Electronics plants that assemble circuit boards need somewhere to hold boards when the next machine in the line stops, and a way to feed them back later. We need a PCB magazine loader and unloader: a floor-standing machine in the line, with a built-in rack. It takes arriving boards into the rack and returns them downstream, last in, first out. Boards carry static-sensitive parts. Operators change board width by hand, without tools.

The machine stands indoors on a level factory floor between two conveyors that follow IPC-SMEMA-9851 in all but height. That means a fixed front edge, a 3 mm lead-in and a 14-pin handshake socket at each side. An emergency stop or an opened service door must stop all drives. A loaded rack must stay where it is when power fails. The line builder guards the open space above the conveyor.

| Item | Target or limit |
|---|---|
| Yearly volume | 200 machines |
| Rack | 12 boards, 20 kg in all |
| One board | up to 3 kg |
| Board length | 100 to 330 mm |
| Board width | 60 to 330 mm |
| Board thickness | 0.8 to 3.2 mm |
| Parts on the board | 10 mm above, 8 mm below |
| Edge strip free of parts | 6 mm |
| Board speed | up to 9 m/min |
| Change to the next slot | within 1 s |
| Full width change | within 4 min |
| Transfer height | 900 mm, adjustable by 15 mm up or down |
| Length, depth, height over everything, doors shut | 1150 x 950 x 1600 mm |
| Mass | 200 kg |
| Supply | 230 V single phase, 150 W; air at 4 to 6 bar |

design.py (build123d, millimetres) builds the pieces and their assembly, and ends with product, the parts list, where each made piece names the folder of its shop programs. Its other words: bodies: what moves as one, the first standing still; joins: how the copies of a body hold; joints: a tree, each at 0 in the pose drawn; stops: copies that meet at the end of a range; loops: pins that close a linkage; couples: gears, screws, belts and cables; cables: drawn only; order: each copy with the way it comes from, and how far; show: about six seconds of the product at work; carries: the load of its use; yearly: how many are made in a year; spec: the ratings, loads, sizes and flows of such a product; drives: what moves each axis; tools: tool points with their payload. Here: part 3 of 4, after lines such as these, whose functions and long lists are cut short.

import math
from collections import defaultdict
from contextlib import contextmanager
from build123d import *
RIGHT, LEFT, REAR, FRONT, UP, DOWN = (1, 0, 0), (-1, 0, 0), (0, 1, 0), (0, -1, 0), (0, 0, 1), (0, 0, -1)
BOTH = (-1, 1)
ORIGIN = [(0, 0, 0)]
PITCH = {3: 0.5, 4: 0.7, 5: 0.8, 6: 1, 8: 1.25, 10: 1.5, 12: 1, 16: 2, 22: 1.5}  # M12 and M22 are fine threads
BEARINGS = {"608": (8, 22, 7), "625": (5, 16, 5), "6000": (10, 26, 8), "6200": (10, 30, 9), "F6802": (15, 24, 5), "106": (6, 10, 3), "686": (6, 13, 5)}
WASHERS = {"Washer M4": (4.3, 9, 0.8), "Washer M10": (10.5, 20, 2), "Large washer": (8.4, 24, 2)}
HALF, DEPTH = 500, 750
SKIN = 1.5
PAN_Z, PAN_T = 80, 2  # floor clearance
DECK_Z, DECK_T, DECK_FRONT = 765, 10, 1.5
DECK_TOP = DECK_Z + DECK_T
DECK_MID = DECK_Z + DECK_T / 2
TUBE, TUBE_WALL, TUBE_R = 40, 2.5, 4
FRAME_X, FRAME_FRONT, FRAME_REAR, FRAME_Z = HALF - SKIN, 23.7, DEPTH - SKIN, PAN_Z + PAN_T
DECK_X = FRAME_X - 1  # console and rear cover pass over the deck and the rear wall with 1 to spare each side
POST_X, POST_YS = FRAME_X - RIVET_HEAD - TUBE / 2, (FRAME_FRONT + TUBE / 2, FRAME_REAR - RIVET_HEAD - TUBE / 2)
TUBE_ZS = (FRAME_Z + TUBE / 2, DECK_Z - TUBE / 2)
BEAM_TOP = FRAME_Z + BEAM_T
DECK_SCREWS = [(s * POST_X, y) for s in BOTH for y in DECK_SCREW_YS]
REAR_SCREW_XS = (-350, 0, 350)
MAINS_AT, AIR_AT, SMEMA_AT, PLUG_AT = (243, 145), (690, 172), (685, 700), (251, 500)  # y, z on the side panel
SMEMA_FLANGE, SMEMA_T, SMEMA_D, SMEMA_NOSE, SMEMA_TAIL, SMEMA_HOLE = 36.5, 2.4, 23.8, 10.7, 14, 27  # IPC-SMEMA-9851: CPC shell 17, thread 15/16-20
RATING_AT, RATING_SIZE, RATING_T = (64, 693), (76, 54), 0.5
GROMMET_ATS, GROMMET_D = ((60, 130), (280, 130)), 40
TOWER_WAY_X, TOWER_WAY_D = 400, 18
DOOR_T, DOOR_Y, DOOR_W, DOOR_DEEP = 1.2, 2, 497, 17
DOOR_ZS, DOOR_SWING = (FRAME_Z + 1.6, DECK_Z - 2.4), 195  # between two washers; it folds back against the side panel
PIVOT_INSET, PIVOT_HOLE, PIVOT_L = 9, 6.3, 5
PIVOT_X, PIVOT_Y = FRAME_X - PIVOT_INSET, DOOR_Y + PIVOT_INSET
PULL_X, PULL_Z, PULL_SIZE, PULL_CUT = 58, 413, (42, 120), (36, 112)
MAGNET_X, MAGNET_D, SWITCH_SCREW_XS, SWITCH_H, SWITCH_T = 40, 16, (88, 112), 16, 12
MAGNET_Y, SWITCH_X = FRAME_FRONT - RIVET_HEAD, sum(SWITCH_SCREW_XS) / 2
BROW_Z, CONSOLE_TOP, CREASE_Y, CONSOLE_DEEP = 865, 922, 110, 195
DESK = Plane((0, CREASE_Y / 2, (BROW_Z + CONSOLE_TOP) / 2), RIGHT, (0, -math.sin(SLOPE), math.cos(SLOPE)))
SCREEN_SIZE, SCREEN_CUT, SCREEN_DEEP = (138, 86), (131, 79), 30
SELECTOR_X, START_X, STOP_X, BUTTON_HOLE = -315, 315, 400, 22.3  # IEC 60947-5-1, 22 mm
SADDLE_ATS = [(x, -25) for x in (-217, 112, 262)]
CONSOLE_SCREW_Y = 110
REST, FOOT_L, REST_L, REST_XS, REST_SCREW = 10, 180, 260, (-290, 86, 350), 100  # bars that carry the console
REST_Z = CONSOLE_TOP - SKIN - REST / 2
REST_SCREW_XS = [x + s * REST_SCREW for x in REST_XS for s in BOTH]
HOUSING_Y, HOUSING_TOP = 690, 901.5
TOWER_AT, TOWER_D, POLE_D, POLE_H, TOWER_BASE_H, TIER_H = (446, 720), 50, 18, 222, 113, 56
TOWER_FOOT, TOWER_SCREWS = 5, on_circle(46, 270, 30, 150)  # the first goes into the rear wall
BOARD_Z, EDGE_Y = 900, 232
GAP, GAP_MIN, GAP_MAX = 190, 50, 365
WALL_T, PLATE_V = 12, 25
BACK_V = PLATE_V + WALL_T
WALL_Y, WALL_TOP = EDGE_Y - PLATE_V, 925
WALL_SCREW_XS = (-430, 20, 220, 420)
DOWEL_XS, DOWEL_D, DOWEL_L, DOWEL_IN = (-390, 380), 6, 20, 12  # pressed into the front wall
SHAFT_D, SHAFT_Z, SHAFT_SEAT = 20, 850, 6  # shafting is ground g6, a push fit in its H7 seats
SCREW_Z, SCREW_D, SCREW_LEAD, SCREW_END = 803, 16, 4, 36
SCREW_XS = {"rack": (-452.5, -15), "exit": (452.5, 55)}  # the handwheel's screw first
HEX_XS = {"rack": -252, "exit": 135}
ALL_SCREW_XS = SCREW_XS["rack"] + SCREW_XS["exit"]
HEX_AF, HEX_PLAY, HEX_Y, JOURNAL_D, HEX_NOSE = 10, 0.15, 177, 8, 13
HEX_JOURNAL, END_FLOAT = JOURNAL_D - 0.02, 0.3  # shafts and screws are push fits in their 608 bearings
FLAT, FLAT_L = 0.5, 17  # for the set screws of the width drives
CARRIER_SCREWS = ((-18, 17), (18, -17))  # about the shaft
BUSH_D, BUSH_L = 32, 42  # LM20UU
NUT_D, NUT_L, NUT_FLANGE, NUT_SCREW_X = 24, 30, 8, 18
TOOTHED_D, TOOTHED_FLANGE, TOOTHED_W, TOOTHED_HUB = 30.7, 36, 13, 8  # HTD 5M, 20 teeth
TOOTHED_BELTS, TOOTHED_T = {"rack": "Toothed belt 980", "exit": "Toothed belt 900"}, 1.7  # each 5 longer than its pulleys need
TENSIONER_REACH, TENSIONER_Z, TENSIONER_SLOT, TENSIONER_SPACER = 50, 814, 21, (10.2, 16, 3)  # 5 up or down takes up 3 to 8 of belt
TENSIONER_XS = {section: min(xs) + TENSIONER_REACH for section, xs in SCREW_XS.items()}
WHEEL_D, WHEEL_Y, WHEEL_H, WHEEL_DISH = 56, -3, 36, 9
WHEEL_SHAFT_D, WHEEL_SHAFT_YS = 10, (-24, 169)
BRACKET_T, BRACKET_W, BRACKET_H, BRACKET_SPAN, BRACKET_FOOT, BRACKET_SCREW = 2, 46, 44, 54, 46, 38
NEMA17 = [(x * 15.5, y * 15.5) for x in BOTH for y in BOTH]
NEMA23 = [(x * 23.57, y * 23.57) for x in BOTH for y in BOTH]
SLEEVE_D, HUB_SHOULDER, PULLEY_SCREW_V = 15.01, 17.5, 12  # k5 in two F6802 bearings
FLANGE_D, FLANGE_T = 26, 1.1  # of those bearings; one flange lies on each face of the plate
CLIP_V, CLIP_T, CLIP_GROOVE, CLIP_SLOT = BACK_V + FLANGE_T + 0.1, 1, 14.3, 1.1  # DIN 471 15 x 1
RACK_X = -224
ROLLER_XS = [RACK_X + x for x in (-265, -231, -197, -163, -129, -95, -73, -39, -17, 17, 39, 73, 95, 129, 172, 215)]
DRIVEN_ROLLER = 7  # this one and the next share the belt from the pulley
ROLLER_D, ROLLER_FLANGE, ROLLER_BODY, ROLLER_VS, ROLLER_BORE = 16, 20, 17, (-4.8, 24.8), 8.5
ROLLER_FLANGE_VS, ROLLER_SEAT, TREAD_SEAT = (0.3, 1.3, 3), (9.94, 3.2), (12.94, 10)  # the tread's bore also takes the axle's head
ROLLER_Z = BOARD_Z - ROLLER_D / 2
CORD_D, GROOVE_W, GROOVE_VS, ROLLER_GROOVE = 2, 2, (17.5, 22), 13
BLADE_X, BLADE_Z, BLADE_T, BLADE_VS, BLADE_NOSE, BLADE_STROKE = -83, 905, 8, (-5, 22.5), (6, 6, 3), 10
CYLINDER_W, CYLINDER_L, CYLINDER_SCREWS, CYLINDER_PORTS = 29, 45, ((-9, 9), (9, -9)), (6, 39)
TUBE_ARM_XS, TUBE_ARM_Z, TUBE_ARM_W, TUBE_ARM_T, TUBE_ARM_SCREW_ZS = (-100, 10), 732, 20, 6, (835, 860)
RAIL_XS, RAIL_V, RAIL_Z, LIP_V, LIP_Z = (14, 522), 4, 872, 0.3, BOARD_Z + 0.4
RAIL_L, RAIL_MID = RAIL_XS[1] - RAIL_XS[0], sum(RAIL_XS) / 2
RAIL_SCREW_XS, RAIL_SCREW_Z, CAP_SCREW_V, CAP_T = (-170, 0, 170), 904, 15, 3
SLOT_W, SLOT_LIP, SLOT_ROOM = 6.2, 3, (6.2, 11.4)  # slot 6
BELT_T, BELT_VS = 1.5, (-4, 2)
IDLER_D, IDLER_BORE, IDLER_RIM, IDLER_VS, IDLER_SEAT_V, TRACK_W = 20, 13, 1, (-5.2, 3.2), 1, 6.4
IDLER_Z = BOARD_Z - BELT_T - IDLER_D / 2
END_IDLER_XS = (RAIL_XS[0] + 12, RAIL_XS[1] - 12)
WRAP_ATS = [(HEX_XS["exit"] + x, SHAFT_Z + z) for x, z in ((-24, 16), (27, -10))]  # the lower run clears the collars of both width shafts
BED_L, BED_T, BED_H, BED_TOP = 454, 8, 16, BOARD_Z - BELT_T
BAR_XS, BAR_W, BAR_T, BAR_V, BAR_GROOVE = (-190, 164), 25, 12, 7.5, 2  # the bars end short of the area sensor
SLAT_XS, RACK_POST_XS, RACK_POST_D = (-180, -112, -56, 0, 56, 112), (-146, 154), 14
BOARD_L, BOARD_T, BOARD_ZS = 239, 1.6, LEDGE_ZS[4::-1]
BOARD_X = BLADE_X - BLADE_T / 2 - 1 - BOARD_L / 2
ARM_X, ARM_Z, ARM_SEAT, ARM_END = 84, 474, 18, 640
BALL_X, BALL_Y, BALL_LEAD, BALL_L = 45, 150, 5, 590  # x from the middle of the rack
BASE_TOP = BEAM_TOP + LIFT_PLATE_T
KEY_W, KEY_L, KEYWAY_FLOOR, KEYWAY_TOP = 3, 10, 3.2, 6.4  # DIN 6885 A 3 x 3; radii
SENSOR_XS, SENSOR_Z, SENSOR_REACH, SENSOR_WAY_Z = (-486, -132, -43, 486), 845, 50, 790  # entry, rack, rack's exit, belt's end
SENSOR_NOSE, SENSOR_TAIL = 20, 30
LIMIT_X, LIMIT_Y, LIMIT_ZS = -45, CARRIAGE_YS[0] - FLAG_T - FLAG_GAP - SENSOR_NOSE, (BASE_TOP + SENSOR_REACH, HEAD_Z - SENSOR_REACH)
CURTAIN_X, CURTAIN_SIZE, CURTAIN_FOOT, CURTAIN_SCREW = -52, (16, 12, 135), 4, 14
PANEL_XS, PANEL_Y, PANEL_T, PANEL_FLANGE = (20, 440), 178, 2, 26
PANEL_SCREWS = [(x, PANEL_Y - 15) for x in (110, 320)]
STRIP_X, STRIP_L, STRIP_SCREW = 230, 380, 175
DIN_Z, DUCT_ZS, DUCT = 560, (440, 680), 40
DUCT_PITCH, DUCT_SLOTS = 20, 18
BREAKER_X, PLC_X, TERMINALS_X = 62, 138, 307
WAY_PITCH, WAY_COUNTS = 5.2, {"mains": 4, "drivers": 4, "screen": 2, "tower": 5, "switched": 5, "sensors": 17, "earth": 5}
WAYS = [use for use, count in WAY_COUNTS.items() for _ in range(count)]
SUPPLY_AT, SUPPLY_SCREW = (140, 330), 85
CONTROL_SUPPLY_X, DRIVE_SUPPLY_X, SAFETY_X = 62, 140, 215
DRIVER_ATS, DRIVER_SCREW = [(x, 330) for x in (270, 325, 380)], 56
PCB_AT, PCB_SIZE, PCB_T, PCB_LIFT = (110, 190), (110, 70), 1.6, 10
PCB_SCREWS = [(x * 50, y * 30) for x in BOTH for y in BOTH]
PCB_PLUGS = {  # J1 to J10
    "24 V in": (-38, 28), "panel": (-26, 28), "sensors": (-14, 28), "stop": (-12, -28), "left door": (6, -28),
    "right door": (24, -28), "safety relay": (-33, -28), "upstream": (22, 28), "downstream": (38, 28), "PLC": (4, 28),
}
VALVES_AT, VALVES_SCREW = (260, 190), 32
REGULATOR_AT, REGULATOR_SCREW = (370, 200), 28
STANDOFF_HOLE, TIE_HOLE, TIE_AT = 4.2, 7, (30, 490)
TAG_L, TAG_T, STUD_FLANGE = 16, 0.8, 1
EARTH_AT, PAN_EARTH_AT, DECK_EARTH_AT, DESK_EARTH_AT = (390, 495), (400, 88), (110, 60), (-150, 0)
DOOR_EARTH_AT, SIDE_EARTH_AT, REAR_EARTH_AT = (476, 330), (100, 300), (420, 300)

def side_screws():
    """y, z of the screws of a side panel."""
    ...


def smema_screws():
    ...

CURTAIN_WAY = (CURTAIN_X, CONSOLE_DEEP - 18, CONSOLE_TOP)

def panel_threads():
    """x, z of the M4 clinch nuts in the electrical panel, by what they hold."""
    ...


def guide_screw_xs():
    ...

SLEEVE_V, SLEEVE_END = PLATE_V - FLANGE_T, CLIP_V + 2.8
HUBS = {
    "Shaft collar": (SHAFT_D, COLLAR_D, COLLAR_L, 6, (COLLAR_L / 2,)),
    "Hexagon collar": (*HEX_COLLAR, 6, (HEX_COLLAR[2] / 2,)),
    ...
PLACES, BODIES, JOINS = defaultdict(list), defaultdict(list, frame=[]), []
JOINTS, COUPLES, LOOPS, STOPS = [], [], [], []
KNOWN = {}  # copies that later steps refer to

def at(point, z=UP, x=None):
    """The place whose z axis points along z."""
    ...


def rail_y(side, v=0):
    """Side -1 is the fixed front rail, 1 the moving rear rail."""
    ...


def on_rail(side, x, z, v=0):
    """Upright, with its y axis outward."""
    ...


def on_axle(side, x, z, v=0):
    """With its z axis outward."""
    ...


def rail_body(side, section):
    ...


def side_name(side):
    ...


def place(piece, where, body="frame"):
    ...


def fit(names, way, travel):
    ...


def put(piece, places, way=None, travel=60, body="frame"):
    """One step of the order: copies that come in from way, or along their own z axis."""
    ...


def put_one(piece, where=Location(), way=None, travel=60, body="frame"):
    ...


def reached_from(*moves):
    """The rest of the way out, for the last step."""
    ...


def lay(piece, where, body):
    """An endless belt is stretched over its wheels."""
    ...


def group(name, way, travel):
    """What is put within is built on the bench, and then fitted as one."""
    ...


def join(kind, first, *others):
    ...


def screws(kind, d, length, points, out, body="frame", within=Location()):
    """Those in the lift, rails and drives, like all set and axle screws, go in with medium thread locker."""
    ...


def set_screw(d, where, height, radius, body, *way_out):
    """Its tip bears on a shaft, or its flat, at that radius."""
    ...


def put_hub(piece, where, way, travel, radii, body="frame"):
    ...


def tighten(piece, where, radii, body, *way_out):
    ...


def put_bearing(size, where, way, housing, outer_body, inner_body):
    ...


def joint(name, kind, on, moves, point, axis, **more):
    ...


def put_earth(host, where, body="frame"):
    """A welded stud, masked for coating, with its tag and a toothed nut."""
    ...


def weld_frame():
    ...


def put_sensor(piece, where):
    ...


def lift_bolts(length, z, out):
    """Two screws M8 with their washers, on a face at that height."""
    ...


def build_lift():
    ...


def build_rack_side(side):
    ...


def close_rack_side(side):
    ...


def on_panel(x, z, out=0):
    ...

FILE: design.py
def build_electrics():
    threads = panel_threads()
    mount = lambda piece, points, out=0: put(piece, [at(on_panel(x, z, out), FRONT) for x, z in points])
    fasten = lambda what, grip: screws("Cap", 4, 8, [on_panel(x, z, grip) for x, z in threads[what]], FRONT)
    with group("electrical panel", UP, 700):
        panel = put_one("Electrical panel")
        posts = [(PCB_AT[0] + x, PCB_AT[1] + z) for x, z in PCB_SCREWS]
        for piece, points in (("Clinch nut", sum(threads.values(), [])), ("Standoff", posts)):
            join("press", panel, *put(piece, [at(on_panel(x, z, -PANEL_T), FRONT if piece == "Standoff" else REAR) for x, z in points], REAR))
        put_earth(panel, at(on_panel(*EARTH_AT), FRONT, LEFT))
        rail = mount("DIN rail", [(STRIP_X, DIN_Z)])[0]
        fasten("rail", 1)
        for piece, x in (("Breaker", BREAKER_X), ("PLC", PLC_X), ("Terminal row", TERMINALS_X)):
            join("snap", mount(piece, [(x, DIN_Z)])[0], rail)
        mount("Wiring duct", [(STRIP_X, z) for z in DUCT_ZS])
        fasten("ducts", 2)
        rail = mount("Supply rail", [SUPPLY_AT])[0]
        fasten("supply", 1)
        for piece, x in (("Control supply", CONTROL_SUPPLY_X), ("Power supply", DRIVE_SUPPLY_X), ("Safety relay", SAFETY_X)):
            join("snap", mount(piece, [(x, SUPPLY_AT[1])])[0], rail)
        mount("Stepper driver", DRIVER_ATS)
        fasten("drivers", 3)
        mount("Stop board", [PCB_AT], PCB_LIFT)
        screws("Cap", 3, 6, [on_panel(x, z, PCB_LIFT + PCB_T) for x, z in posts], FRONT)
        mount("Valve island", [VALVES_AT])
        mount("Filter regulator", [REGULATOR_AT])
        fasten("air", 3)
    screws("Cap", 5, 12, [(x, y, BEAM_TOP + PANEL_T) for x, y in PANEL_SCREWS], UP)
    reached_from((0, -80, 0), (0, 0, 30), (0, -120, 0))


def build_deck():
    deck = put_one("Deck", Pos(0, 0, DECK_TOP), travel=360)
    screws("Cap", 5, 60, [(x, y, DECK_TOP) for x, y in DECK_SCREWS], UP)
    lift_bolts(20, DECK_TOP, UP)
    lift_bolts(25, BASE_TOP, UP)  # last, with the carriage at the bottom, so that the shafts hang plumb from the deck
    reached_from((0, 0, 30), (0, -170, 0))
    put("Shoulder screw 6x5", [at((x, y, DECK_Z - PIVOT_L), DOWN) for x, y in PANEL_SCREWS], travel=20)
    reached_from((0, -80, 0), (0, 0, -50), (0, -120, 0))
    join("snap", deck, *put("Deck grommet", [Pos(x, y, DECK_TOP) for x, y in GROMMET_ATS]))
    join("press", deck, put_one("Cable sleeve", Pos(TOWER_WAY_X, POST_YS[1], DECK_TOP)))
    KNOWN["earth", deck] = Pos(*DECK_EARTH_AT, DECK_TOP), "frame"
    put_one("Earth tag", Pos(*DECK_EARTH_AT, DECK_TOP))  # on a masked spot
    screws("Cap", 4, 8, [(*DECK_EARTH_AT, DECK_TOP + TAG_T)], UP)
    motor = at((RACK_X + BALL_X, BALL_Y, DECK_TOP), DOWN)
    put_one("Large coupling", motor * Pos(0, 0, 7), UP, body="lift screw")
    fit([place("Lift motor", motor), place("Lift motor shaft", motor, "lift screw")], UP, 40)
    screws("Cap", 5, 12, [(x, y, -5) for x, y in NEMA23], DOWN, within=motor)
    tighten("Large coupling", motor * Pos(0, 0, 7), (3.5, KEYWAY_FLOOR + KEY_W), "lift screw", (0, -40, 0), (0, 0, -60), (0, -120, 0))


def put_pulley(side, section):
    body = f"{section} pulley" if side > 0 else f"{section} shaft"
    housing = "Front wall-1" if side < 0 else KNOWN["plate", section]
    x, inward, outward = HEX_XS[section], (0, -side, 0), (0, side, 0)
    bearing = lambda where, way: put_bearing("F6802", where, way, housing, rail_body(side, section), body)
    first = bearing(on_axle(side, x, SHAFT_Z, SLEEVE_V), inward)  # a tube backs its inner ring while the pulley is pressed in
    pulley = KNOWN["pulley", side, section] = put_one("Roller pulley" if section == "rack" else "Belt pulley", on_axle(side, x, SHAFT_Z), inward, body=body)
    second = bearing(at((x, rail_y(side, BACK_V + FLANGE_T), SHAFT_Z), inward), outward)  # pressed on both rings at once
    join("press", pulley, first, second)
    join("snap", put_one("Circlip", on_axle(side, x, SHAFT_Z, CLIP_V), travel=15, body=body), pulley)


def put_cylinder(side):
    body, blade = rail_body(side, "rack"), f"{side_name(side)} blade"
    inward = (0, -side, 0)
    where = at((BLADE_X, rail_y(side, BACK_V), BLADE_Z), inward)
    pair = [place("Blade cylinder", where, body), place("Blade piston", where, blade)]
    fit(pair, (0, side, 0), 30)
    screws("Cap", 3, 50, [(x, side * z, -CYLINDER_L) for x, z in CYLINDER_SCREWS], DOWN, body, where)
    put("Throttle elbow", [at((BLADE_X + CYLINDER_W / 2, rail_y(side, BACK_V + v), BLADE_Z), RIGHT, DOWN) for v in CYLINDER_PORTS], None, 10, body)
    joint(blade, "slide", body, blade, where.position, (0, side, 0), range=[0, BLADE_STROKE])
    STOPS.extend({"joint": blade, "at": end, "between": pair} for end in (0, BLADE_STROKE))


def wall_screws(y):
    screws("Cap", 6, 20, [(x, y, DECK_Z) for x in WALL_SCREW_XS], DOWN)
    reached_from((0, 0, -60), (0, DEPTH - y + 20, 0))


def build_front_wall():
    with group("front wall", UP, 340):
        wall = put_one("Front wall", Pos(0, WALL_Y, 0))
        join("press", wall, *put("Dowel pin", [at((x, WALL_Y - WALL_T / 2, DECK_TOP + DOWEL_IN), DOWN) for x in DOWEL_XS], travel=20))
        for section, xs in SCREW_XS.items():
            put_pulley(-1, section)
            for k, x in enumerate(xs):
                put_bearing("608", at((x, WALL_Y, SCREW_Z), FRONT), REAR, wall, "frame", f"{section} screw {k + 1}")
        join("snap", wall, *put("Wall grommet", [at((x, WALL_Y, SENSOR_WAY_Z), REAR) for x in SENSOR_XS]))
        for x in SENSOR_XS:
            put_sensor("Board sensor", Pos(x, WALL_Y, SENSOR_Z))
    wall_screws(WALL_Y - WALL_T / 2)
    put("Width shaft", [at((x, WALL_Y - SHAFT_SEAT, SHAFT_Z), REAR) for x in ALL_SCREW_XS])
    screws("Cap", 8, 20, [(x, WALL_Y - WALL_T, SHAFT_Z) for x in ALL_SCREW_XS], FRONT)


def build_moving_rail(section):
    body, xs, width = f"{section} rail", SCREW_XS[section], f"{section} width"
    collars = lambda y: [put_hub("Shaft collar", at((x, y, SHAFT_Z), FRONT), REAR, DEPTH - y, [SHAFT_D / 2]) for x in xs]
    near = collars(EDGE_Y + GAP_MIN + PLATE_V)
    with group(body, REAR, 540):
        plate = KNOWN["plate", section] = put_one("Roller rail plate" if section == "rack" else "Belt rail plate", Pos(0, rail_y(1, PLATE_V), 0), body=body)
        put_pulley(1, section)
        for k, x in enumerate(xs):
            where, spindle = at((x, rail_y(1, BACK_V), SHAFT_Z), FRONT), f"{section} screw {k + 1}"
            with group(f"{section} carrier {k + 1}", REAR, 60):
                carrier = put_one("Rail carrier", where, body=body)
                bush = put_one("Ball bush", where * Pos(0, 0, -BUSH_L), body=body)
            join("press", bush, carrier)
            screws("Cap", 5, 50, [(dx, dz, -BUSH_L) for dx, dz in CARRIER_SCREWS], DOWN, body, where)
            nut_at = where * Pos(0, SCREW_Z - SHAFT_Z, 0)
            pair = KNOWN["lead screw", x] = [place("Lead screw", at((x, WALL_Y, SCREW_Z), REAR), spindle), place("Lead nut", nut_at, body)]
            fit(pair, FRONT, 300)
            screws("Cap", 5, 20, [(s * NUT_SCREW_X, 0, NUT_FLANGE) for s in BOTH], UP, body, nut_at)
            joint(spindle, "hinge", "frame", spindle, (x, WALL_Y, SCREW_Z), REAR)
    far = collars(HOUSING_Y)
    joint(width, "slide", "frame", body, (xs[0], rail_y(1, BACK_V), SHAFT_Z), REAR, range=[GAP_MIN - GAP, GAP_MAX - GAP])
    for k, x in enumerate(xs):
        COUPLES.append({"follows": f"{section} screw {k + 1}", "drive": width, "ratio": -360 / SCREW_LEAD, "between": KNOWN["lead screw", x], "unit": True})
    STOPS.append({"joint": width, "at": GAP_MIN - GAP, "between": [plate, near[0]]})
    STOPS.append({"joint": width, "at": GAP_MAX - GAP, "between": [bush, far[1]]})


DRIVE_JOINT = {"rack": "rollers", "exit": "belts"}


def put_hexagon_shaft(section):
    x, body = HEX_XS[section], f"{section} shaft"
    put_one("Hexagon shaft", at((x, HEX_Y, SHAFT_Z), REAR), None, 300, body)
    set_screw(3, on_axle(-1, x, SHAFT_Z), PULLEY_SCREW_V, HEX_AF / 2, body)
    put_hub("Hexagon collar", at((x, HOUSING_Y - 1, SHAFT_Z), FRONT), REAR, 40, [HEX_AF / 2], body)
    joint(DRIVE_JOINT[section], "hinge", "frame", body, (x, WALL_Y, SHAFT_Z), REAR)
    # The rear pulley turns with the shaft, and its bearings in the rail slide it along.
    in_rail = (x, rail_y(1, PLATE_V + WALL_T / 2), SHAFT_Z)
    joint(f"{section} pulley", "slide", body, f"{section} pulley", in_rail, REAR, range=[GAP_MIN - GAP, GAP_MAX - GAP])
    LOOPS.append({"between": [f"{section} rail", f"{section} pulley"], "at": list(in_rail), "axis": list(REAR)})

def put_tensioner(section, pulley, belt):
    """A bearing presses on the back of the width belt; its screw is clamped in a slot of the rear wall."""
    body, spacer, width = f"{section} tensioner", TENSIONER_SPACER[2], BEARINGS["6200"][2]
    where = at((TENSIONER_XS[section], HOUSING_Y + WALL_T, TENSIONER_Z), REAR)
    put_one("Tensioner spacer", where, travel=30)
    wheel = place("Outer ring 6200", where * Pos(0, 0, spacer), body)
    fit([wheel, place("Inner ring 6200", where * Pos(0, 0, spacer))], REAR, 30)
    screws("Cap", 10, 35, [(0, 0, spacer + width)], UP, within=where)
    front = at((TENSIONER_XS[section], HOUSING_Y, TENSIONER_Z), FRONT)
    put_one("Washer M10", front, travel=20)
    put_one("Tensioner nut", front * Pos(0, 0, WASHERS["Washer M10"][2]), travel=20)
    joint(body, "hinge", "frame", body, (where * Pos(0, 0, spacer + width / 2)).position, REAR)
    COUPLES.append({"follows": body, "drive": f"{section} screw 1", "between": [wheel, pulley], "belt": belt, "crossed": True})


def build_rear_wall():
    back = HOUSING_Y + WALL_T
    with group("rear wall", REAR, 60):
        wall = put_one("Rear wall", Pos(0, HOUSING_Y, 0))
        for section, xs in SCREW_XS.items():
            put_bearing("608", at((HEX_XS[section], HOUSING_Y, SHAFT_Z), REAR), FRONT, wall, "frame", f"{section} shaft")
            for k, x in enumerate(xs):
                put_bearing("608", at((x, HOUSING_Y, SCREW_Z), REAR), FRONT, wall, "frame", f"{section} screw {k + 1}")
    screws("Cap", 8, 20, [(x, back, SHAFT_Z) for x in ALL_SCREW_XS], REAR)
    wall_screws(HOUSING_Y + WALL_T / 2)
    for section, xs in SCREW_XS.items():
        hubs = [(at((x, back + 1, SCREW_Z), REAR, LEFT), f"{section} screw {k + 1}") for k, x in enumerate(xs)]
        with group(f"{section} width belt", REAR, 60):
            pulleys = [put_one("Toothed pulley", where, body=body) for where, body in hubs]
            belt = lay(TOOTHED_BELTS[section], at((min(xs), back + 1 + TOOTHED_W / 2, SCREW_Z), FRONT), "frame")
        for where, body in hubs:
            set_screw(4, where, TOOTHED_W + TOOTHED_HUB / 2, JOURNAL_D / 2 - FLAT, body)
        COUPLES.append({"follows": f"{section} screw 2", "drive": f"{section} screw 1", "between": pulleys[::-1], "belt": belt})
        put_tensioner(section, pulleys[0], belt)


def build_rollers(side):
    rail, inward = rail_body(side, "rack"), (0, -side, 0)
    put("Post guide" if side > 0 else "Post steady", [on_rail(side, RACK_X + x, SHAFT_Z) for x in RACK_POST_XS], UP, 280, rail)
    screws("Cap", 4, 20, [(x, rail_y(side, BACK_V), SHAFT_Z) for x in guide_screw_xs()], (0, side, 0), rail)
    bodies = [f"{side_name(side)} roller {k + 1}" for k in range(len(ROLLER_XS))]
    rollers = []
    for x, body in zip(ROLLER_XS, bodies):
        with group(body, inward, 40):
            rollers.append(put_one("Entry roller" if x == ROLLER_XS[0] else "Roller", on_axle(side, x, ROLLER_Z), body=body))
            put_bearing("106", on_axle(side, x, ROLLER_Z, ROLLER_VS[1] - ROLLER_SEAT[1]), (0, side, 0), rollers[-1], body, rail)
            put_bearing("686", on_axle(side, x, ROLLER_Z, ROLLER_VS[0] + TREAD_SEAT[1] - BEARINGS["686"][2]), inward, rollers[-1], body, rail)
    put("Shoulder screw 6x25", [at((x, rail_y(side, PLATE_V - 25), ROLLER_Z), inward) for x in ROLLER_XS], None, 50, rail)
    belt_at = lambda x, z, lane: at((x, rail_y(side, GROOVE_VS[lane]), z), FRONT)
    # This cord goes on before the hexagon shaft; a spare is welded slack round the shaft between the rails, and then stretched on.
    first = lay("Roller drive belt", belt_at(HEX_XS["rack"], SHAFT_Z, 0), rail)
    for k in sorted(range(len(ROLLER_XS)), key=lambda k: abs(k - DRIVEN_ROLLER - 0.5)):
        joint(bodies[k], "hinge", rail, bodies[k], (ROLLER_XS[k], rail_y(side, 10), ROLLER_Z), REAR)
        if k - DRIVEN_ROLLER in (0, 1):
            COUPLES.append({"follows": bodies[k], "drive": "rollers", "between": [rollers[k], KNOWN["pulley", side, "rack"]], "belt": first})
            continue
        driver = k + 1 if k < DRIVEN_ROLLER else k - 1
        left = min(k, driver)
        belt = lay(f"Roller belt {ROLLER_XS[left + 1] - ROLLER_XS[left]}", belt_at(ROLLER_XS[left], ROLLER_Z, (left - DRIVEN_ROLLER) % 2), rail)
        COUPLES.append({"follows": bodies[k], "drive": bodies[driver], "between": [rollers[k], rollers[driver]], "belt": belt})
    put_cylinder(side)
    put_one("Blade", on_rail(side, BLADE_X, BLADE_Z), inward, body=f"{side_name(side)} blade")
    # With the blade drawn back, the low head lies outside the board's lane.
    screws("Button", 4, 35, [(BLADE_X, rail_y(side, BLADE_VS[0]), BLADE_Z)], inward, f"{side_name(side)} blade")
    put_one("Area sensor", on_rail(side, CURTAIN_X, WALL_TOP, PLATE_V + WALL_T / 2), travel=20, body=rail)
    screws("Cap", 4, 12, [(CURTAIN_X + s * CURTAIN_SCREW, rail_y(side, PLATE_V + WALL_T / 2), WALL_TOP + CURTAIN_FOOT) for s in BOTH], UP, rail)


def put_tube_arm():
    back = rail_y(1, BACK_V + TUBE_ARM_T)
    put_one("Tube arm", at((0, back, 0), FRONT), REAR, 70, "rack rail")
    reached_from((-55, 0, 0), (0, 0, 420))
    screws("Cap", 4, 12, [(TUBE_ARM_XS[0], back, z) for z in TUBE_ARM_SCREW_ZS], REAR, "rack rail")
    reached_from((0, 60, 0), (0, 0, 300))


def build_belt_rail(side):
    rail, inward = rail_body(side, "exit"), (0, -side, 0)
    xs = [RAIL_MID + x for x in RAIL_SCREW_XS]
    with group(f"{side_name(side)} belt rail", UP, 70):
        put_one("Belt rail", on_rail(side, RAIL_MID, BOARD_Z), body=rail)
        put("Slot nut", [at((x, rail_y(side, RAIL_V + SLOT_LIP), IDLER_Z), inward) for x in (*xs, *END_IDLER_XS)], RIGHT, RAIL_L + 10, rail)
        put_one("Belt bed", on_rail(side, RAIL_MID, BOARD_Z), inward, body=rail)
        screws("Low", 5, 16, [(x, rail_y(side, RAIL_V - BED_T), IDLER_Z) for x in xs], inward, rail)
        put_one("Rail cap", on_rail(side, RAIL_XS[1] + CAP_T / 2, BOARD_Z), RIGHT, body=rail)
        screws("Button", 4, 10, [(RAIL_XS[1] + CAP_T, rail_y(side, CAP_SCREW_V), RAIL_SCREW_Z)], RIGHT, rail)
    screws("Cap", 5, 20, [(x, rail_y(side, BACK_V), RAIL_SCREW_Z) for x in xs], (0, side, 0), rail)
    # The end idlers sit on slot nuts, and are pushed apart to tension the belt.
    axles = [(x, IDLER_Z, "Idler spacer", "Low", 16) for x in END_IDLER_XS] + [(x, z, "Long spacer", "Cap", 40) for x, z in WRAP_ATS]
    face, idlers = IDLER_SEAT_V - BEARINGS["625"][2], {}
    for k, (x, z, spacer, head, length) in enumerate(axles):
        body = f"{side_name(side)} idler {k + 1}"
        put_one(spacer, on_axle(side, x, z, IDLER_SEAT_V), inward, 40, rail)
        with group(body, inward, 30):
            idlers[body] = put_one("Idler", on_axle(side, x, z), body=body)
            put_bearing("625", on_axle(side, x, z, face), inward, idlers[body], body, rail)
        screws(head, 5, length, [(x, rail_y(side, face), z)], inward, rail)
        joint(body, "hinge", rail, body, (x, rail_y(side, -1), z), REAR)
    belt = lay("Conveyor belt", at((HEX_XS["exit"], rail_y(side, sum(BELT_VS) / 2), SHAFT_Z), FRONT), rail)
    for body, idler in idlers.items():
        COUPLES.append({"follows": body, "drive": "belts", "between": [idler, KNOWN["pulley", side, "exit"]], "belt": belt, "crossed": True})


def put_conveyor_drive(section):
    x, body = HEX_XS[section], f"{section} shaft"
    motor, bracket = at((x, CONSOLE_DEEP - BRACKET_H, SHAFT_Z), REAR, DOWN), at((x, CONSOLE_DEEP, SHAFT_Z), FRONT)
    put_one("Small coupling", motor * Pos(0, 0, 12.5), FRONT, 30, body)
    with group(f"{section} motor", FRONT, 60):
        put_one("Motor bracket", bracket)
        fit([place("Conveyor motor", motor), place("Conveyor motor shaft", motor, body)], FRONT, 40)
        screws("Cap", 3, 6, [(dx, dy, BRACKET_T) for dx, dy in NEMA17], UP, within=motor)
    screws("Cap", 4, 12, [(0, s * BRACKET_SCREW, BRACKET_T) for s in BOTH], UP, within=bracket)
    tighten("Small coupling", motor * Pos(0, 0, 12.5), (2, HEX_JOURNAL / 2), body, (-20, 0, 0), (0, 0, 300))
    x, body = SCREW_XS[section][0], f"{section} screw 1"
    sleeve = at((x, WALL_Y - SCREW_END + 14, SCREW_Z), FRONT)
    put_one("Rigid coupling", sleeve, body=body)
    put_one("Handwheel shaft", at((x, WHEEL_SHAFT_YS[1], SCREW_Z), FRONT), body=body)
    tighten("Rigid coupling", sleeve, (JOURNAL_D / 2 - FLAT, WHEEL_SHAFT_D / 2 - FLAT), body)


def on_desk(x, y=0, z=0):
    return DESK.location * Pos(x, y, z)


def build_console():
    under = -DESK.z_dir
    put("Console rest", [at((x, CONSOLE_DEEP, REST_Z), FRONT) for x in REST_XS], UP)
    screws("Cap", 4, 16, [(x, CONSOLE_DEEP - REST, REST_Z) for x in REST_SCREW_XS], FRONT)
    with group("console", FRONT, 240):
        console = put_one("Console")
        for x, way in ((-FRAME_X, LEFT), (HALF, RIGHT)):
            end = put_one("Console end", at((x, 0, 0), RIGHT), way)
            foot = put_one("Console foot", Pos(way[0] * (FRAME_X - REST / 2), CONSOLE_DEEP / 2, DECK_TOP), DOWN)
            join("weld", end, console, foot)  # TIG, ground flush
        put_earth(console, on_desk(*DESK_EARTH_AT, -SKIN) * Rot(180, 0, 0))
        fit([place("Touchscreen", on_desk(0)), place("Screen glass", on_desk(0))], DESK.z_dir, 50)
        put("Screen clamp", [on_desk(0) * Rot(0, 0, turn) for turn in (0, 180)], under, 35)
        screws("Cap", 4, 8, [(s * 55, 0, -SCREEN_DEEP - 2) for s in BOTH], DOWN, within=on_desk(0))
        put_one("Stop ring", on_desk(STOP_X))
        for x, lift, pieces in ((SELECTOR_X, 0, ("Selector bezel", "Selector knob")), (START_X, 0, ("Start bezel", "Start button")), (STOP_X, 1, ("Stop collar", "Stop mushroom"))):
            fit([place(piece, on_desk(x, 0, lift) * Rot(0, 0, 45)) for piece in pieces], DESK.z_dir, 30)
            put_one("Contact block", on_desk(x, 0, -SKIN), under, 25)
        put("Cable saddle", [on_desk(x, y, -SKIN) for x, y in SADDLE_ATS], under, 20)
        screws("Button", 4, 8, SADDLE_ATS, UP, within=on_desk(0))
        join("snap", console, *put("Clip bush", [at((xs[0], 0, SCREW_Z), FRONT) for xs in SCREW_XS.values()]))
        join("snap", console, put_one("Small grommet", Pos(*CURTAIN_WAY)))
    for s in BOTH:
        screws("Button", 4, 10, [(s * HALF, CONSOLE_SCREW_Y, DECK_MID)], (s, 0, 0))
    dish = WHEEL_H - WHEEL_DISH
    for section, grip in (("rack", Pos(0, 15, dish)), ("exit", at((0, 20, dish + 6), FRONT))):
        wheel, body = at((SCREW_XS[section][0], WHEEL_Y, SCREW_Z), FRONT), f"{section} screw 1"
        fit([place("Handwheel", wheel, body), place("Handwheel grip", wheel * grip, body)], FRONT, 40)
        set_screw(4, wheel, 8, WHEEL_SHAFT_D / 2 - FLAT, body)


def build_rear_cover():
    with group("rear cover", UP, 150):
        put_one("Rear cover")
        foot, lamps = Pos(*TOWER_AT, HOUSING_TOP), POLE_H + TOWER_BASE_H
        stack = [("Tower pole", 0), ("Tower base", POLE_H)] + [(piece, lamps + k * TIER_H) for k, piece in enumerate(("Green tier", "Amber tier", "Red tier", "Tower cap"))]
        fit([place(piece, foot * Pos(0, 0, z)) for piece, z in stack], UP, 30)
        screws("Button", 4, 12, [(x, y, TOWER_FOOT) for x, y in TOWER_SCREWS[1:]], UP, within=foot)
        put("Flange nut", [foot * at((x, y, -SKIN), DOWN) for x, y in TOWER_SCREWS[1:]], travel=150)
    screws("Button", 4, 16, [(*TOWER_SCREWS[0], TOWER_FOOT)], UP, within=foot)
    screws("Button", 4, 10, [(x, DEPTH, DECK_MID) for x in REAR_SCREW_XS], REAR)
    for s in BOTH:
        put_one("Washer M4", at((s * DECK_X, HOUSING_Y + WALL_T / 2, SHAFT_Z), (s, 0, 0)), FRONT, 20)  # it fills the gap under the screw
        screws("Button", 4, 10, [(s * HALF, HOUSING_Y + WALL_T / 2, SHAFT_Z)], (s, 0, 0))


def close_cabinet():
    magnets = put("Door magnet", [at((s * MAGNET_X, MAGNET_Y, z), FRONT) for z in TUBE_ZS for s in BOTH])
    put("Door switch", [at((s * SWITCH_X, MAGNET_Y, TUBE_ZS[1]), FRONT) for s in BOTH])
    screws("Cap", 4, 25, [(s * x, MAGNET_Y - SWITCH_T, TUBE_ZS[1]) for s in BOTH for x in SWITCH_SCREW_XS], FRONT)
    for s, hand, magnet in zip(BOTH, ("Left", "Right"), magnets):
        body, pivot = f"{hand.lower()} door", (s * PIVOT_X, PIVOT_Y)
        put_one("Door washer", Pos(*pivot, FRAME_Z))
        with group(body, FRONT, 80):
            door = put_one(f"{hand} door", Pos(*pivot), body=body)
            join("snap", put_one("Door pull", at((s * PULL_X, DOOR_Y, PULL_Z), FRONT), body=body), door)
            put_earth(door, at((s * DOOR_EARTH_AT[0], DOOR_Y + DOOR_T, DOOR_EARTH_AT[1]), REAR, DOWN), body)
        put_one("Door washer", Pos(*pivot, DOOR_ZS[1]), FRONT)
        for z, out in ((FRAME_Z + PIVOT_L, UP), (DECK_Z - PIVOT_L, DOWN)):
            put_one("Shoulder screw 6x5", at((*pivot, z), out), travel=150)
            reached_from((-s * 40, 0, 0), (0, DEPTH, 0))
        put_one("Pivot nut", at((*pivot, PAN_Z), DOWN))
        joint(body, "hinge", "frame", body, (*pivot, FRAME_Z), (0, 0, s), range=[0, DOOR_SWING])  # it swings freely; two magnets of 20 N keep it shut
        STOPS.append({"joint": body, "at": 0, "between": [door, magnet]})
    for s, hand in zip(BOTH, ("Left", "Right")):
        out, inward = (s, 0, 0), (-s, 0, 0)
        with group(f"{hand.lower()} panel", out, 60):
            panel = put_one(f"{hand} panel", at((HALF if s > 0 else -FRAME_X, 0, 0), RIGHT))
            put_earth(panel, at((s * FRAME_X, *SIDE_EARTH_AT), inward, DOWN))
            join("press", panel, *put("Clinch nut M3", [at((s * FRAME_X, y, z), inward) for y, z in smema_screws()]))
            put_one("SMEMA socket", at((s * HALF, *SMEMA_AT), out))
            screws("Button", 3, 8, [(s * (HALF + SMEMA_T), y, z) for y, z in smema_screws()], out)
            if s > 0:
                for piece, point in (("Mains gland", MAINS_AT), ("Air inlet", AIR_AT)):
                    put_one(piece, at((HALF, *point), out))
                    put_one("Bulkhead nut", at((FRAME_X, *point), inward))
                join("snap", put_one("Hole plug", at((HALF, *PLUG_AT), out)), panel)
                join("glue", put_one("Rating plate", at((HALF, *RATING_AT), out)), panel)
        screws("Button", 4, 12, [(s * HALF, y, z) for y, z in side_screws()], out)
    with group("rear panel", REAR, 60):
        put_earth(put_one("Rear panel", at((0, FRAME_REAR, 0), FRONT)), at((REAR_EARTH_AT[0], FRAME_REAR, REAR_EARTH_AT[1]), FRONT, DOWN))
    screws("Button", 4, 12, [(x, DEPTH, z) for x in REAR_SCREW_XS for z in TUBE_ZS], REAR)


def load_rack():
    for k, z in enumerate(BOARD_ZS):
        body = f"board {k + 1}"
        put_one("Work board", Pos(BOARD_X, EDGE_Y + GAP / 2, z), LEFT, 420, body)
        # A board only lies on its ledges: it stays on the rollers when the rack sinks, and leaves by their friction
        joint(body, "slide", "lift", body, (BOARD_X, EDGE_Y, z), RIGHT, range=[0, 900], loose=True)


weld_frame()
build_lift()
for rail_side in BOTH:
    build_rack_side(rail_side)
# The guides on the moving rail take the rear rack side along by its posts, at any height.
joint("rack side", "slide", "lift", "rack rear", (RACK_X - ARM_X, rail_y(1, BAR_V), ARM_Z), REAR, range=[GAP_MIN - GAP, GAP_MAX - GAP])
LOOPS.append({"between": ["rack rail", "rack rear"], "type": "slot", "at": [RACK_X + RACK_POST_XS[0], rail_y(1, BAR_V), SHAFT_Z], "axis": list(RIGHT), "along": list(UP)})
build_electrics()
build_deck()
build_front_wall()
for conveyor in SCREW_XS:
    build_moving_rail(conveyor)
for rail_side in BOTH:
    build_rollers(rail_side)
for conveyor in SCREW_XS:
    put_hexagon_shaft(conveyor)
build_rear_wall()
for rail_side in BOTH:
    build_belt_rail(rail_side)
    close_rack_side(rail_side)
put_tube_arm()
for conveyor in SCREW_XS:
    put_conveyor_drive(conveyor)
build_console()
build_rear_cover()
close_cabinet()
load_rack()


# ---------------------------------------------------------------- cables and air tubes

CABLES = []
LANE, TUBE_LANE = 142, 80  # y in the ducts, and before the devices
LEFT_X, MIDDLE_X, GAP_X = 25, 240, 450  # upright ways: left of the devices, between relay and drivers, right of the panel
LOW, HIGH = DUCT_ZS
LEFT_WAY, RIGHT_WAY = (x for x, _ in GROMMET_ATS)
MAINS, EARTH, POWER, SIGNAL, AIR = (6, "black rubber"), (3, "#9ab82a plastic"), (4.5, "grey plastic"), (3, "black plastic"), (4, "blue plastic")
MULTICORE = (5.5, "grey plastic")  # 12 x 0.14


def route(kind, *corners):
    """A cable along corners (x, y, z), or (x, y, z, body), each rounded to five diameters where there is room."""
    d, finish = kind
    corners = [c for c, before in zip(corners, [None, *corners]) if c != before]
    points = [Vector(c[:3]) for c in corners]
    ways = [(b - a).normalized() for a, b in zip(points, points[1:])]
    entry = lambda k, shift, way: [(*corners[k], "frame")[3], [round(v, 2) for v in points[k] + way * shift], [round(v, 4) for v in way]]
    through = [entry(0, 0, ways[0])]
    for k in range(1, len(points) - 1):
        room = min((points[k] - points[j]).length * (0.9 if j in (0, len(ways)) else 0.49) for j in (k - 1, k + 1))
        lead = min(room, 5 * d * math.tan(math.radians(ways[k - 1].get_angle(ways[k])) / 2))
        through += [entry(k, -lead, ways[k - 1]), entry(k, lead, ways[k])] if lead > 0.5 else [entry(k, 0, ways[k])]
    CABLES.append({"d": d, "finish": finish, "through": through + [entry(len(ways), 0, ways[-1])]})


def lane(*points):
    return [(x, LANE, z) for x, z in points]


def to_duct(x, z, duct_z):
    """From a terminal through the nearest slot of a duct."""
    slots = [STRIP_X + DUCT_PITCH * (k - (DUCT_SLOTS - 1) / 2) for k in range(DUCT_SLOTS)]
    return lane((x, z), (min(slots, key=lambda slot: abs(slot - x)), duct_z))


def past_rail(x):
    """From the lower duct round the end of the upper rail into the upper duct."""
    return lane((x, LOW), (x, HIGH))


def breaker(edge):
    """From the upper (1) or lower (-1) terminals into the duct beside them."""
    return to_duct(BREAKER_X, DIN_Z + 40 * edge, DUCT_ZS[edge > 0])


def plc(dx, edge):
    """Supply and inputs lie above, outputs below."""
    return to_duct(PLC_X + dx, DIN_Z + 45 * edge, DUCT_ZS[edge > 0])


def terminal(use, k, edge):
    """Way k of those that have this use."""
    return to_duct(TERMINALS_X + (WAYS.index(use) + k - (len(WAYS) - 1) / 2) * WAY_PITCH, DIN_Z + 25 * edge, DUCT_ZS[edge > 0])


def supply(x, edge, half=45):
    """On the lower rail 24 V leaves above (1), and mains comes from below (-1)."""
    z = SUPPLY_AT[1] + half * edge
    return to_duct(x, z, LOW) if edge > 0 else lane((x, z), (x, z - 35), (LEFT_X, z - 35), (LEFT_X, LOW))


def safety_relay(dx, edge):
    return supply(SAFETY_X + dx, edge, 50)


def stop_board(plug):
    x, z, above = PCB_AT[0] + PCB_PLUGS[plug][0], PCB_AT[1] + PCB_PLUGS[plug][1], PCB_AT[1] + PCB_SIZE[1]
    return [on_panel(x, z, PCB_LIFT + PCB_T), *lane((x, z), (x, above), (MIDDLE_X, above), (MIDDLE_X, LOW))]


def driver(k, edge, dx=0):
    x, z = DRIVER_ATS[k]
    start = on_panel(x + dx, z + 42 * edge, 81)
    beside = [] if edge > 0 else [(start[0], start[1], z - 75), (x + 27, start[1], z - 75)]
    x = beside[-1][0] if beside else start[0]
    return [start, *beside, (x, start[1], LOW), (x, LANE, LOW)]


def riser(way, z):
    """From the upper duct through a deck grommet into the console."""
    return lane((way, HIGH), (way, z))


def to_desk(way, x, depth):
    _, y, z = on_desk(x, 0, -80).position
    return [*riser(way, z), (way, y, z), (x, y, z), tuple(on_desk(x, 0, -depth).position)]


def to_moving_rail(x, y, hang):
    """From a tie at the panel's edge, in a hanging loop to the tube arm, and up along it."""
    arm_y, stem = rail_y(1, BACK_V + TUBE_ARM_T + 3), TUBE_ARM_XS[0]
    on_arm = [(hang, arm_y, TUBE_ARM_Z), (stem, arm_y, TUBE_ARM_Z), (stem, arm_y, 790), (x, y, 860)]
    return [(hang, 215, TIE_AT[1]), (hang, 215, 200), (hang, arm_y, 200), *[(*p, "rack rail") for p in on_arm]]


def from_tag(host):
    """Out of the earth tag on that piece."""
    where, body = KNOWN["earth", host]
    return [(*(where * Pos(TAG_L + run, 0, 2)).position, body) for run in (0, 25)]


# 230 V: cord, breaker, selector, terminal row; from there PLC, control supply and, through the safety relay, the drive supply
route(MAINS, (HALF + 24, *MAINS_AT), (GAP_X, *MAINS_AT), *lane((GAP_X, MAINS_AT[1]), (GAP_X, LOW)), *breaker(-1)[::-1])
route(MAINS, breaker(1)[0], *to_desk(LEFT_WAY, SELECTOR_X, 45 + SKIN))
route(MAINS, *terminal("mains", 0, 1), *to_desk(LEFT_WAY, SELECTOR_X + 8, 45 + SKIN))
route(MAINS, *terminal("mains", 1, 1), *plc(-40, 1)[::-1])
route(MAINS, *terminal("mains", 0, -1), *supply(CONTROL_SUPPLY_X + 4, -1)[::-1])
route(SIGNAL, *terminal("mains", 1, -1), *safety_relay(-8, -1)[::-1])  # live, to contact 13
route(SIGNAL, *safety_relay(-3, -1)[:2], (DRIVE_SUPPLY_X + 20, LANE, safety_relay(0, -1)[1][2]), supply(DRIVE_SUPPLY_X + 20, -1)[0])  # live, from contact 14
route(SIGNAL, *terminal("mains", 3, -1), *supply(DRIVE_SUPPLY_X + 7, -1)[::-1])  # neutral
# The cord's earth core has a stud of its own; frame, deck, console, doors and panels each have their own wire to the earth terminals
FROM_STUD = [*from_tag("Electrical panel-1"), *lane((340, EARTH_AT[1]), (340, LOW))]
route(EARTH, *FROM_STUD, *lane((GAP_X, LOW), (GAP_X, MAINS_AT[1])), (GAP_X, *MAINS_AT), (HALF, *MAINS_AT))
route(EARTH, *FROM_STUD, *terminal("earth", 0, -1)[::-1])


def to_earth(k, edge=-1):
    """Up beside the panel to earth way k, from below or from above."""
    return [(GAP_X, TUBE_LANE, 135), (GAP_X, TUBE_LANE, DUCT_ZS[edge > 0]), (GAP_X, LANE, DUCT_ZS[edge > 0]), *terminal("earth", k, edge)[::-1]]


route(EARTH, *from_tag("Floor pan-1"), *to_earth(1))
route(EARTH, *from_tag("Rear panel-1"), (GAP_X, 690, 135), (GAP_X, 400, 135), *to_earth(2))
for way, (hand, name) in enumerate(zip(BOTH, ("Left", "Right")), 3):
    corner = (hand * GAP_X, TUBE_LANE, 135)
    route(EARTH, *from_tag(f"{name} panel-1"), (hand * GAP_X, 120, 135), corner, *to_earth(way))
    on_pivot = [(hand * PIVOT_X, PIVOT_Y, 260, f"{name.lower()} door"), (hand * PIVOT_X, PIVOT_Y, 135)]  # it twists here
    route(EARTH, *from_tag(f"{name} door-1"), *on_pivot, (hand * GAP_X, 16, 135), corner, *to_earth(way, 1))
for way, host in enumerate(("Deck-1", "Console-1")):
    tag_x, tag_y, *_ = from_tag(host)[1]
    route(EARTH, *from_tag(host), (tag_x, tag_y, 815), (LEFT_WAY, tag_y, 815), *riser(LEFT_WAY, 815)[::-1], *terminal("earth", way, 1)[::-1])
# 24 V for the controls, and the stop circuit
route(POWER, *stop_board("24 V in"), *supply(CONTROL_SUPPLY_X - 4, 1)[::-1])
route(POWER, *stop_board("panel"), *terminal("screen", 1, -1)[::-1])
route(POWER, *stop_board("sensors"), *terminal("sensors", 7, -1)[::-1])
route(POWER, *stop_board("safety relay"), *safety_relay(-8, 1)[::-1])
route(POWER, *stop_board("stop"), *past_rail(GAP_X), *to_desk(RIGHT_WAY, STOP_X, 45 + SKIN))
route(POWER, *safety_relay(-3, 1), *past_rail(GAP_X), *to_desk(RIGHT_WAY, START_X, 45 + SKIN))
route(SIGNAL, *safety_relay(3, 1), *terminal("switched", 0, -1)[::-1])
route(SIGNAL, *safety_relay(8, 1), *past_rail(LEFT_X), *plc(0, 1)[::-1])
for hand, name in zip(BOTH, ("left", "right")):
    lead = (hand * SWITCH_X, MAGNET_Y - SWITCH_T / 2)
    behind_doors = [(x, POST_YS[0] + TUBE / 2, HIGH) for x in (LEFT_X, lead[0])]
    route(POWER, *stop_board(f"{name} door"), *past_rail(LEFT_X), *behind_doors, (*lead, HIGH), (*lead, TUBE_ZS[1] - SWITCH_H / 2))
route(POWER, *stop_board("PLC"), *plc(40, -1)[::-1])
route(MULTICORE, *plc(20, 1), *terminal("sensors", 0, 1)[::-1])
route(MULTICORE, *plc(20, -1), *terminal("tower", 0, -1)[::-1])
route(POWER, *terminal("screen", 0, 1), *to_desk(LEFT_WAY, 20, SCREEN_DEEP))
route(POWER, *plc(-20, 1), *to_desk(LEFT_WAY, 0, SCREEN_DEEP))
# 24 V for the drives: each driver has clamps of its own
route(POWER, *supply(DRIVE_SUPPLY_X - 20, 1), *terminal("drivers", 0, -1)[::-1])
for n in range(len(DRIVER_ATS)):
    route(POWER, *terminal("drivers", n + 1, -1), *driver(n, 1, -3)[::-1])
    route(SIGNAL, *plc(-20 * n, -1), *driver(n, -1)[::-1])
route(POWER, *driver(0, 1, 3), *past_rail(LEFT_X), *riser(LEFT_WAY, DECK_TOP + 66), (RACK_X + BALL_X + 36, LANE, DECK_TOP + 66))
route(SIGNAL, *terminal("switched", 2, 1), *riser(LEFT_WAY, DECK_TOP + 71), (RACK_X + BALL_X + 36, LANE, DECK_TOP + 71))  # brake
for n, (motor_x, side_x, grommet_x) in enumerate(zip(HEX_XS.values(), (LEFT_X, GAP_X), (LEFT_WAY, RIGHT_WAY)), 1):
    socket_y = CONSOLE_DEEP - BRACKET_H - 43
    route(POWER, *driver(n, 1, 3), *past_rail(side_x), *riser(grommet_x, SHAFT_Z), (grommet_x, socket_y, SHAFT_Z), (motor_x + 27, socket_y, SHAFT_Z))
for way, hand in enumerate(BOTH, 3):  # valve coils
    coil, (clamp, slot) = on_panel(VALVES_AT[0] + 10 * hand, VALVES_AT[1] - 50, 60), terminal("switched", way, -1)
    route(SIGNAL, clamp, slot, (slot[0], TUBE_LANE, LOW), (slot[0], TUBE_LANE, coil[2]), (coil[0], TUBE_LANE, coil[2]), coil)
# Sensors, tower light and handshake
for way, sensor_x in enumerate(SENSOR_XS, 3):
    grommet_x, sensor_y = RIGHT_WAY if sensor_x > 0 else LEFT_WAY, WALL_Y + SENSOR_REACH
    on_deck = [(x, y, SENSOR_WAY_Z) for x, y in ((grommet_x, 100), (sensor_x, 100), (sensor_x, sensor_y))]
    route(SIGNAL, *terminal("sensors", way, 1), *riser(grommet_x, SENSOR_WAY_Z), *on_deck, (sensor_x, sensor_y, SENSOR_Z - SENSOR_TAIL))
for way, limit_z in enumerate(LIMIT_ZS):
    limit_x = RACK_X + LIMIT_X
    route(SIGNAL, *terminal("sensors", way, -1), (0, LANE, LOW), (0, 100, LOW), (0, 100, limit_z), (limit_x, 100, limit_z), (limit_x, LIMIT_Y - SENSOR_TAIL, limit_z))
LEAD_Z = WALL_TOP + 15
route(SIGNAL, *terminal("sensors", 2, 1), *riser(LEFT_WAY, SENSOR_WAY_Z), (*CURTAIN_WAY[:2], SENSOR_WAY_Z), (*CURTAIN_WAY[:2], LEAD_Z), (CURTAIN_X, CONSOLE_DEEP, LEAD_Z))
route(SIGNAL, *terminal("sensors", 8, -1), *lane((15, LOW), (15, TIE_AT[1])), *to_moving_rail(CURTAIN_X, rail_y(1, BACK_V + 18), 15),
      *[(CURTAIN_X, rail_y(1, BACK_V + v), LEAD_Z, "rack rail") for v in (18, 0)])
route(POWER, *terminal("tower", 2, 1), (GAP_X, LANE, HIGH), (GAP_X, 600, HIGH), (TOWER_WAY_X, POST_YS[1], HIGH), (TOWER_WAY_X, POST_YS[1], 820), (*TOWER_AT, 875), (*TOWER_AT, HOUSING_TOP + POLE_H))
route(POWER, *stop_board("downstream"), *past_rail(GAP_X), (GAP_X, *SMEMA_AT), (HALF - SMEMA_TAIL, *SMEMA_AT))
route(POWER, *stop_board("upstream"), *past_rail(LEFT_X), (LEFT_X, 100, HIGH), (-GAP_X, 100, HIGH), (-GAP_X, *SMEMA_AT), (SMEMA_TAIL - HALF, *SMEMA_AT))
# Air, 4 to 6 bar: inlet, filter regulator, valves, cylinders
route((8, AIR[1]), (HALF - 20, *AIR_AT), (GAP_X, *AIR_AT), on_panel(GAP_X, REGULATOR_AT[1], 26), on_panel(REGULATOR_AT[0] + 20, REGULATOR_AT[1], 26))
route((8, AIR[1]), on_panel(REGULATOR_AT[0] - 20, REGULATOR_AT[1], 26), on_panel(REGULATOR_AT[0] - 35, REGULATOR_AT[1], 26),
      on_panel(VALVES_AT[0] + 41, VALVES_AT[1], 13), on_panel(VALVES_AT[0] + 26, VALVES_AT[1], 13))
for rail_side in BOTH:
    for n, port_v in enumerate(CYLINDER_PORTS):
        port = on_panel(VALVES_AT[0] + 10 * rail_side, VALVES_AT[1] + 9 * BOTH[n], 51)
        elbow = (BLADE_X + CYLINDER_W / 2 + 12, rail_y(rail_side, BACK_V + port_v), BLADE_Z - 18.5)
        rise_x, rise_z = (LEFT_WAY, 712) if rail_side < 0 else (5 * n + 5, TIE_AT[1])
        rise = [port, (port[0], TUBE_LANE, port[2]), (rise_x, TUBE_LANE, port[2]), (rise_x, TUBE_LANE, rise_z)]
        if rail_side < 0:
            route(AIR, *rise, (rise_x, 125 + 5 * n, rise_z), (rise_x, 125 + 5 * n, 815), (*elbow[:2], 815), elbow)
        else:
            route(AIR, *rise, *to_moving_rail(*elbow[:2], rise_x), (*elbow, "rack rail"))


# ---------------------------------------------------------------- list of pieces

S235, DC01, SHAFTING = "mild steel S235", "steel DC01", "hardened shaft steel"
AL6061, AL5052, ACETAL = "aluminium 6061-T6", "aluminium 5052-H32", "acetal (POM)"  # a static-dissipative grade of acetal
WHITE, ANODISED, BLACK = "#e9e9e4 paint", "aluminium", "black plastic"


def made(material, finish, *names):
    return {name: {"folder": name.lower().replace(" ", "_"), "material": material, "finish": finish} for name in names}

def bought(name, material, finish, grams, *threads, **more):
    return {"bought": name, "material": material, "finish": finish, "grams": grams, **({"threads": sum(threads, [])} if threads else {}), **more}


def thread(male, d, points, run, pitch=None):
    """Threads from each point along the vector run."""
    return [{"male": male, "d": d, "pitch": pitch or PITCH[d], "from": list(Vector(p)), "to": list(Vector(p) + Vector(run))} for p in points]


def hub_threads(name):
    bore, outside, _, screw, heights = HUBS[name]
    return thread(False, screw, [(0, outside / 2, z) for z in heights], (0, (bore - outside) / 2, 0))


def standard_parts():
    norms = {"Cap screw": "ISO4762", "Button screw": "ISO7380", "Set screw": "ISO4026", "Inner ring": "BEARING", "Outer ring": "BEARING"}
    kinds = {name: name.rpartition(" ") for name in PLACES}
    return {name: {"bought": f"{norms[kind]} {size}"} for name, (kind, _, size) in kinds.items() if kind in norms}


SMALL_MOTOR = "NEMA 17 stepper motor 42 x 48 with plug socket, 0.55 N m, 2 A"
LIFT_MOTOR = "NEMA 23 stepper motor 56 x 76, 1.9 N m, 2.8 A, with spring brake 1 N m, 24 V 4 W"
CYLINDER = "compact air cylinder 16 x 10, non-rotating hexagon rod, inside thread M4"
BALL_SCREW = "ball screw and nut SFU1605, 590 long, ends for FK12 with keyway 3 and for 6000"
FLANGED = "flanged ball bearing F6802ZZ, 15 x 24 x 5, flange 26"
LEAD_SCREW = "lead screw Tr16x4 with flanged bronze nut, 555 long, journals 8 with flats"
SUPPORT = "fixed bearing support unit FK12 with lock nut"
HANDWHEEL = "handwheel 56, steel hub with bore 10, with fold-away grip"
SCREEN = "touchscreen 4.3 inch, 24 V 5 W, with clamps"
START = "push button 22 mm, green, momentary"
SELECTOR = "selector switch 22 mm, two positions"
STOP = "emergency stop button 22 mm, head 40, twist release"
TOWER = "tower light 50 mm, three LED tiers and buzzer, 24 V 5 W, on a pole"
BARREL = thread(True, 22, ORIGIN, (0, 0, -16))
SENSOR_THREAD = thread(True, 12, [(0, 0, -SENSOR_TAIL)], (0, 0, SENSOR_TAIL + SENSOR_NOSE))

PIECES = {
    **made(S235, WHITE, "Post", "Front rail", "Rear rail", "Side rail", "Deck lug", "Floor pan", "Front beam", "Rear beam", "Console foot"),
    **made(DC01, WHITE, "Left panel", "Right panel", "Rear panel", "Left door", "Right door", "Console", "Console end", "Rear cover"),
    **made(DC01, "zinc steel", "Electrical panel", "Motor bracket", "Sensor bracket", "Lift flag"),
    **made(AL5052, WHITE, "Deck"),
    **made(AL5052, ANODISED, "Arm tie", "Tube arm", "Rating plate"),
    **made(AL6061, WHITE, "Rear wall"),
    **made(AL6061, ANODISED, "Front wall", "Roller rail plate", "Belt rail plate", "Rail carrier", "Roller pulley", "Belt pulley", "Idler", "Console rest"),
    **made(AL6061, ANODISED, "Slat", "Top bar", "Bottom bar", "Rack slider", "Carriage", "Nut block", "Lift base", "Lift head", "Head spacer"),
    **made("aluminium 6063-T6", ANODISED, "Belt rail"),
    **made(SHAFTING, "chrome", "Width shaft", "Lift shaft", "Rack arm", "Rack post"),
    **made("stainless steel 303", "stainless steel", "Hexagon shaft", "Handwheel shaft", "Idler spacer"),
    **made("stainless steel 420", "stainless steel", "Blade"),
    **made(ACETAL, BLACK, "Roller", "Post guide", "Post steady"),
    **made(ACETAL, "light grey plastic", "Belt bed", "Rail cap"),
    **made("FR4", "green", "Stop board"),
    **made(ACETAL, BLACK, "Entry roller"),
    **standard_parts(),
    "Outer ring 106": bought("miniature ball bearing MR106ZZ, 6 x 10 x 3", "bearing steel", "bright steel", 0.5),
    "Inner ring 106": bought("miniature ball bearing MR106ZZ, 6 x 10 x 3", "bearing steel", "bright steel", 0.2),
    "Outer ring F6802": bought(FLANGED, "bearing steel", "bright steel", 5.5),
    "Inner ring F6802": bought(FLANGED, "bearing steel", "bright steel", 2.5),
    "Circlip": bought("shaft circlip DIN 471 15 x 1, groove 14.3 x 1.1", "spring steel", "blackened spring steel", 0.7),
    "Small circlip": bought("shaft circlip DIN 471 10 x 1, groove 9.6 x 1.1", "spring steel", "blackened spring steel", 0.43),
    "Parallel key": bought("parallel key DIN6885 A 3 x 3 x 10, steel C45", "steel C45", "bright steel", 0.66),
    "Dowel pin": {"bought": "ISO2338 6x20"},
    "Washer M4": {"bought": "ISO7089 M4"},
    "Washer M10": {"bought": "ISO7089 M10"},
    "Large washer": bought("large or penny washer ISO7093 M8, 24 x 2, zinc steel", "steel", "zinc steel", 6.2),
    "Tensioner nut": {"bought": "ISO4032 M10"},
    "Tensioner spacer": bought("spacer sleeve 10.2 x 16 x 3", "steel", "zinc steel", 2.8),
    "Foot nut": {"bought": "ISO4032 M16"},
    "Foot washer": {"bought": "ISO7089 M16"},
    "Sensor nut": {"bought": "ISO4035 M12x1"},
    "Door washer": {"bought": "NYLON M6"},
    "Shoulder screw 6x5": bought("pivot screw M5 with a shoulder 6 x 5", "steel", "blackened steel", 5, thread(True, 5, [(0, 0, -PIVOT_L)], (0, 0, -9.5))),
    "Shoulder screw 6x25": bought("axle screw M5 with a ground shoulder 6 x 25", "steel", "bright steel", 9, thread(True, 5, [(0, 0, -25)], (0, 0, -9.5))),
    "Low screw M5x16": bought("socket screw M5 x 16 with extra low head 8.5 x 1.5", "steel", "blackened steel", 3, thread(True, 5, ORIGIN, (0, 0, -16))),
    "Slot nut": bought("T-slot nut, slot 6, M5", "steel", "zinc steel", 6, thread(False, 5, [(0, 0, 0.9)], (0, 0, -5.9))),
    "Standoff": {"bought": "STANDOFF M3x12"},
    "Clinch nut": {"bought": "CLINCH M4"},
    "Clinch nut M3": {"bought": "CLINCH M3"},
    "Pivot nut": {"bought": "ISO7040 M5"},
    "Rivet nut": bought("blind rivet nut M4 with reduced head, as set", "steel", "zinc steel", 1.1, thread(False, 4, [(0, 0, -5.5)], (0, 0, -4.5))),
    "Flange nut": bought("serrated flange nut M4", "steel", "zinc steel", 1.5, thread(False, 4, ORIGIN, (0, 0, 4.6))),
    "Earth stud": bought("earthing weld stud M4 x 10, flange 12", S235, "copper plated steel", 1.6, thread(True, 4, [(0, 0, STUD_FLANGE)], (0, 0, 9))),
    "Long spacer": bought("spacer sleeve 5.2 x 8.4 x 24", "steel", "zinc steel", 6),
    "Earth tag": bought("ring terminal M4, 2.5 mm2", "copper", "tin", 1),
    "Ball bush": bought("linear ball bush 20 x 32 x 42, standard, 882 N", "bearing steel", "bright steel", 87),
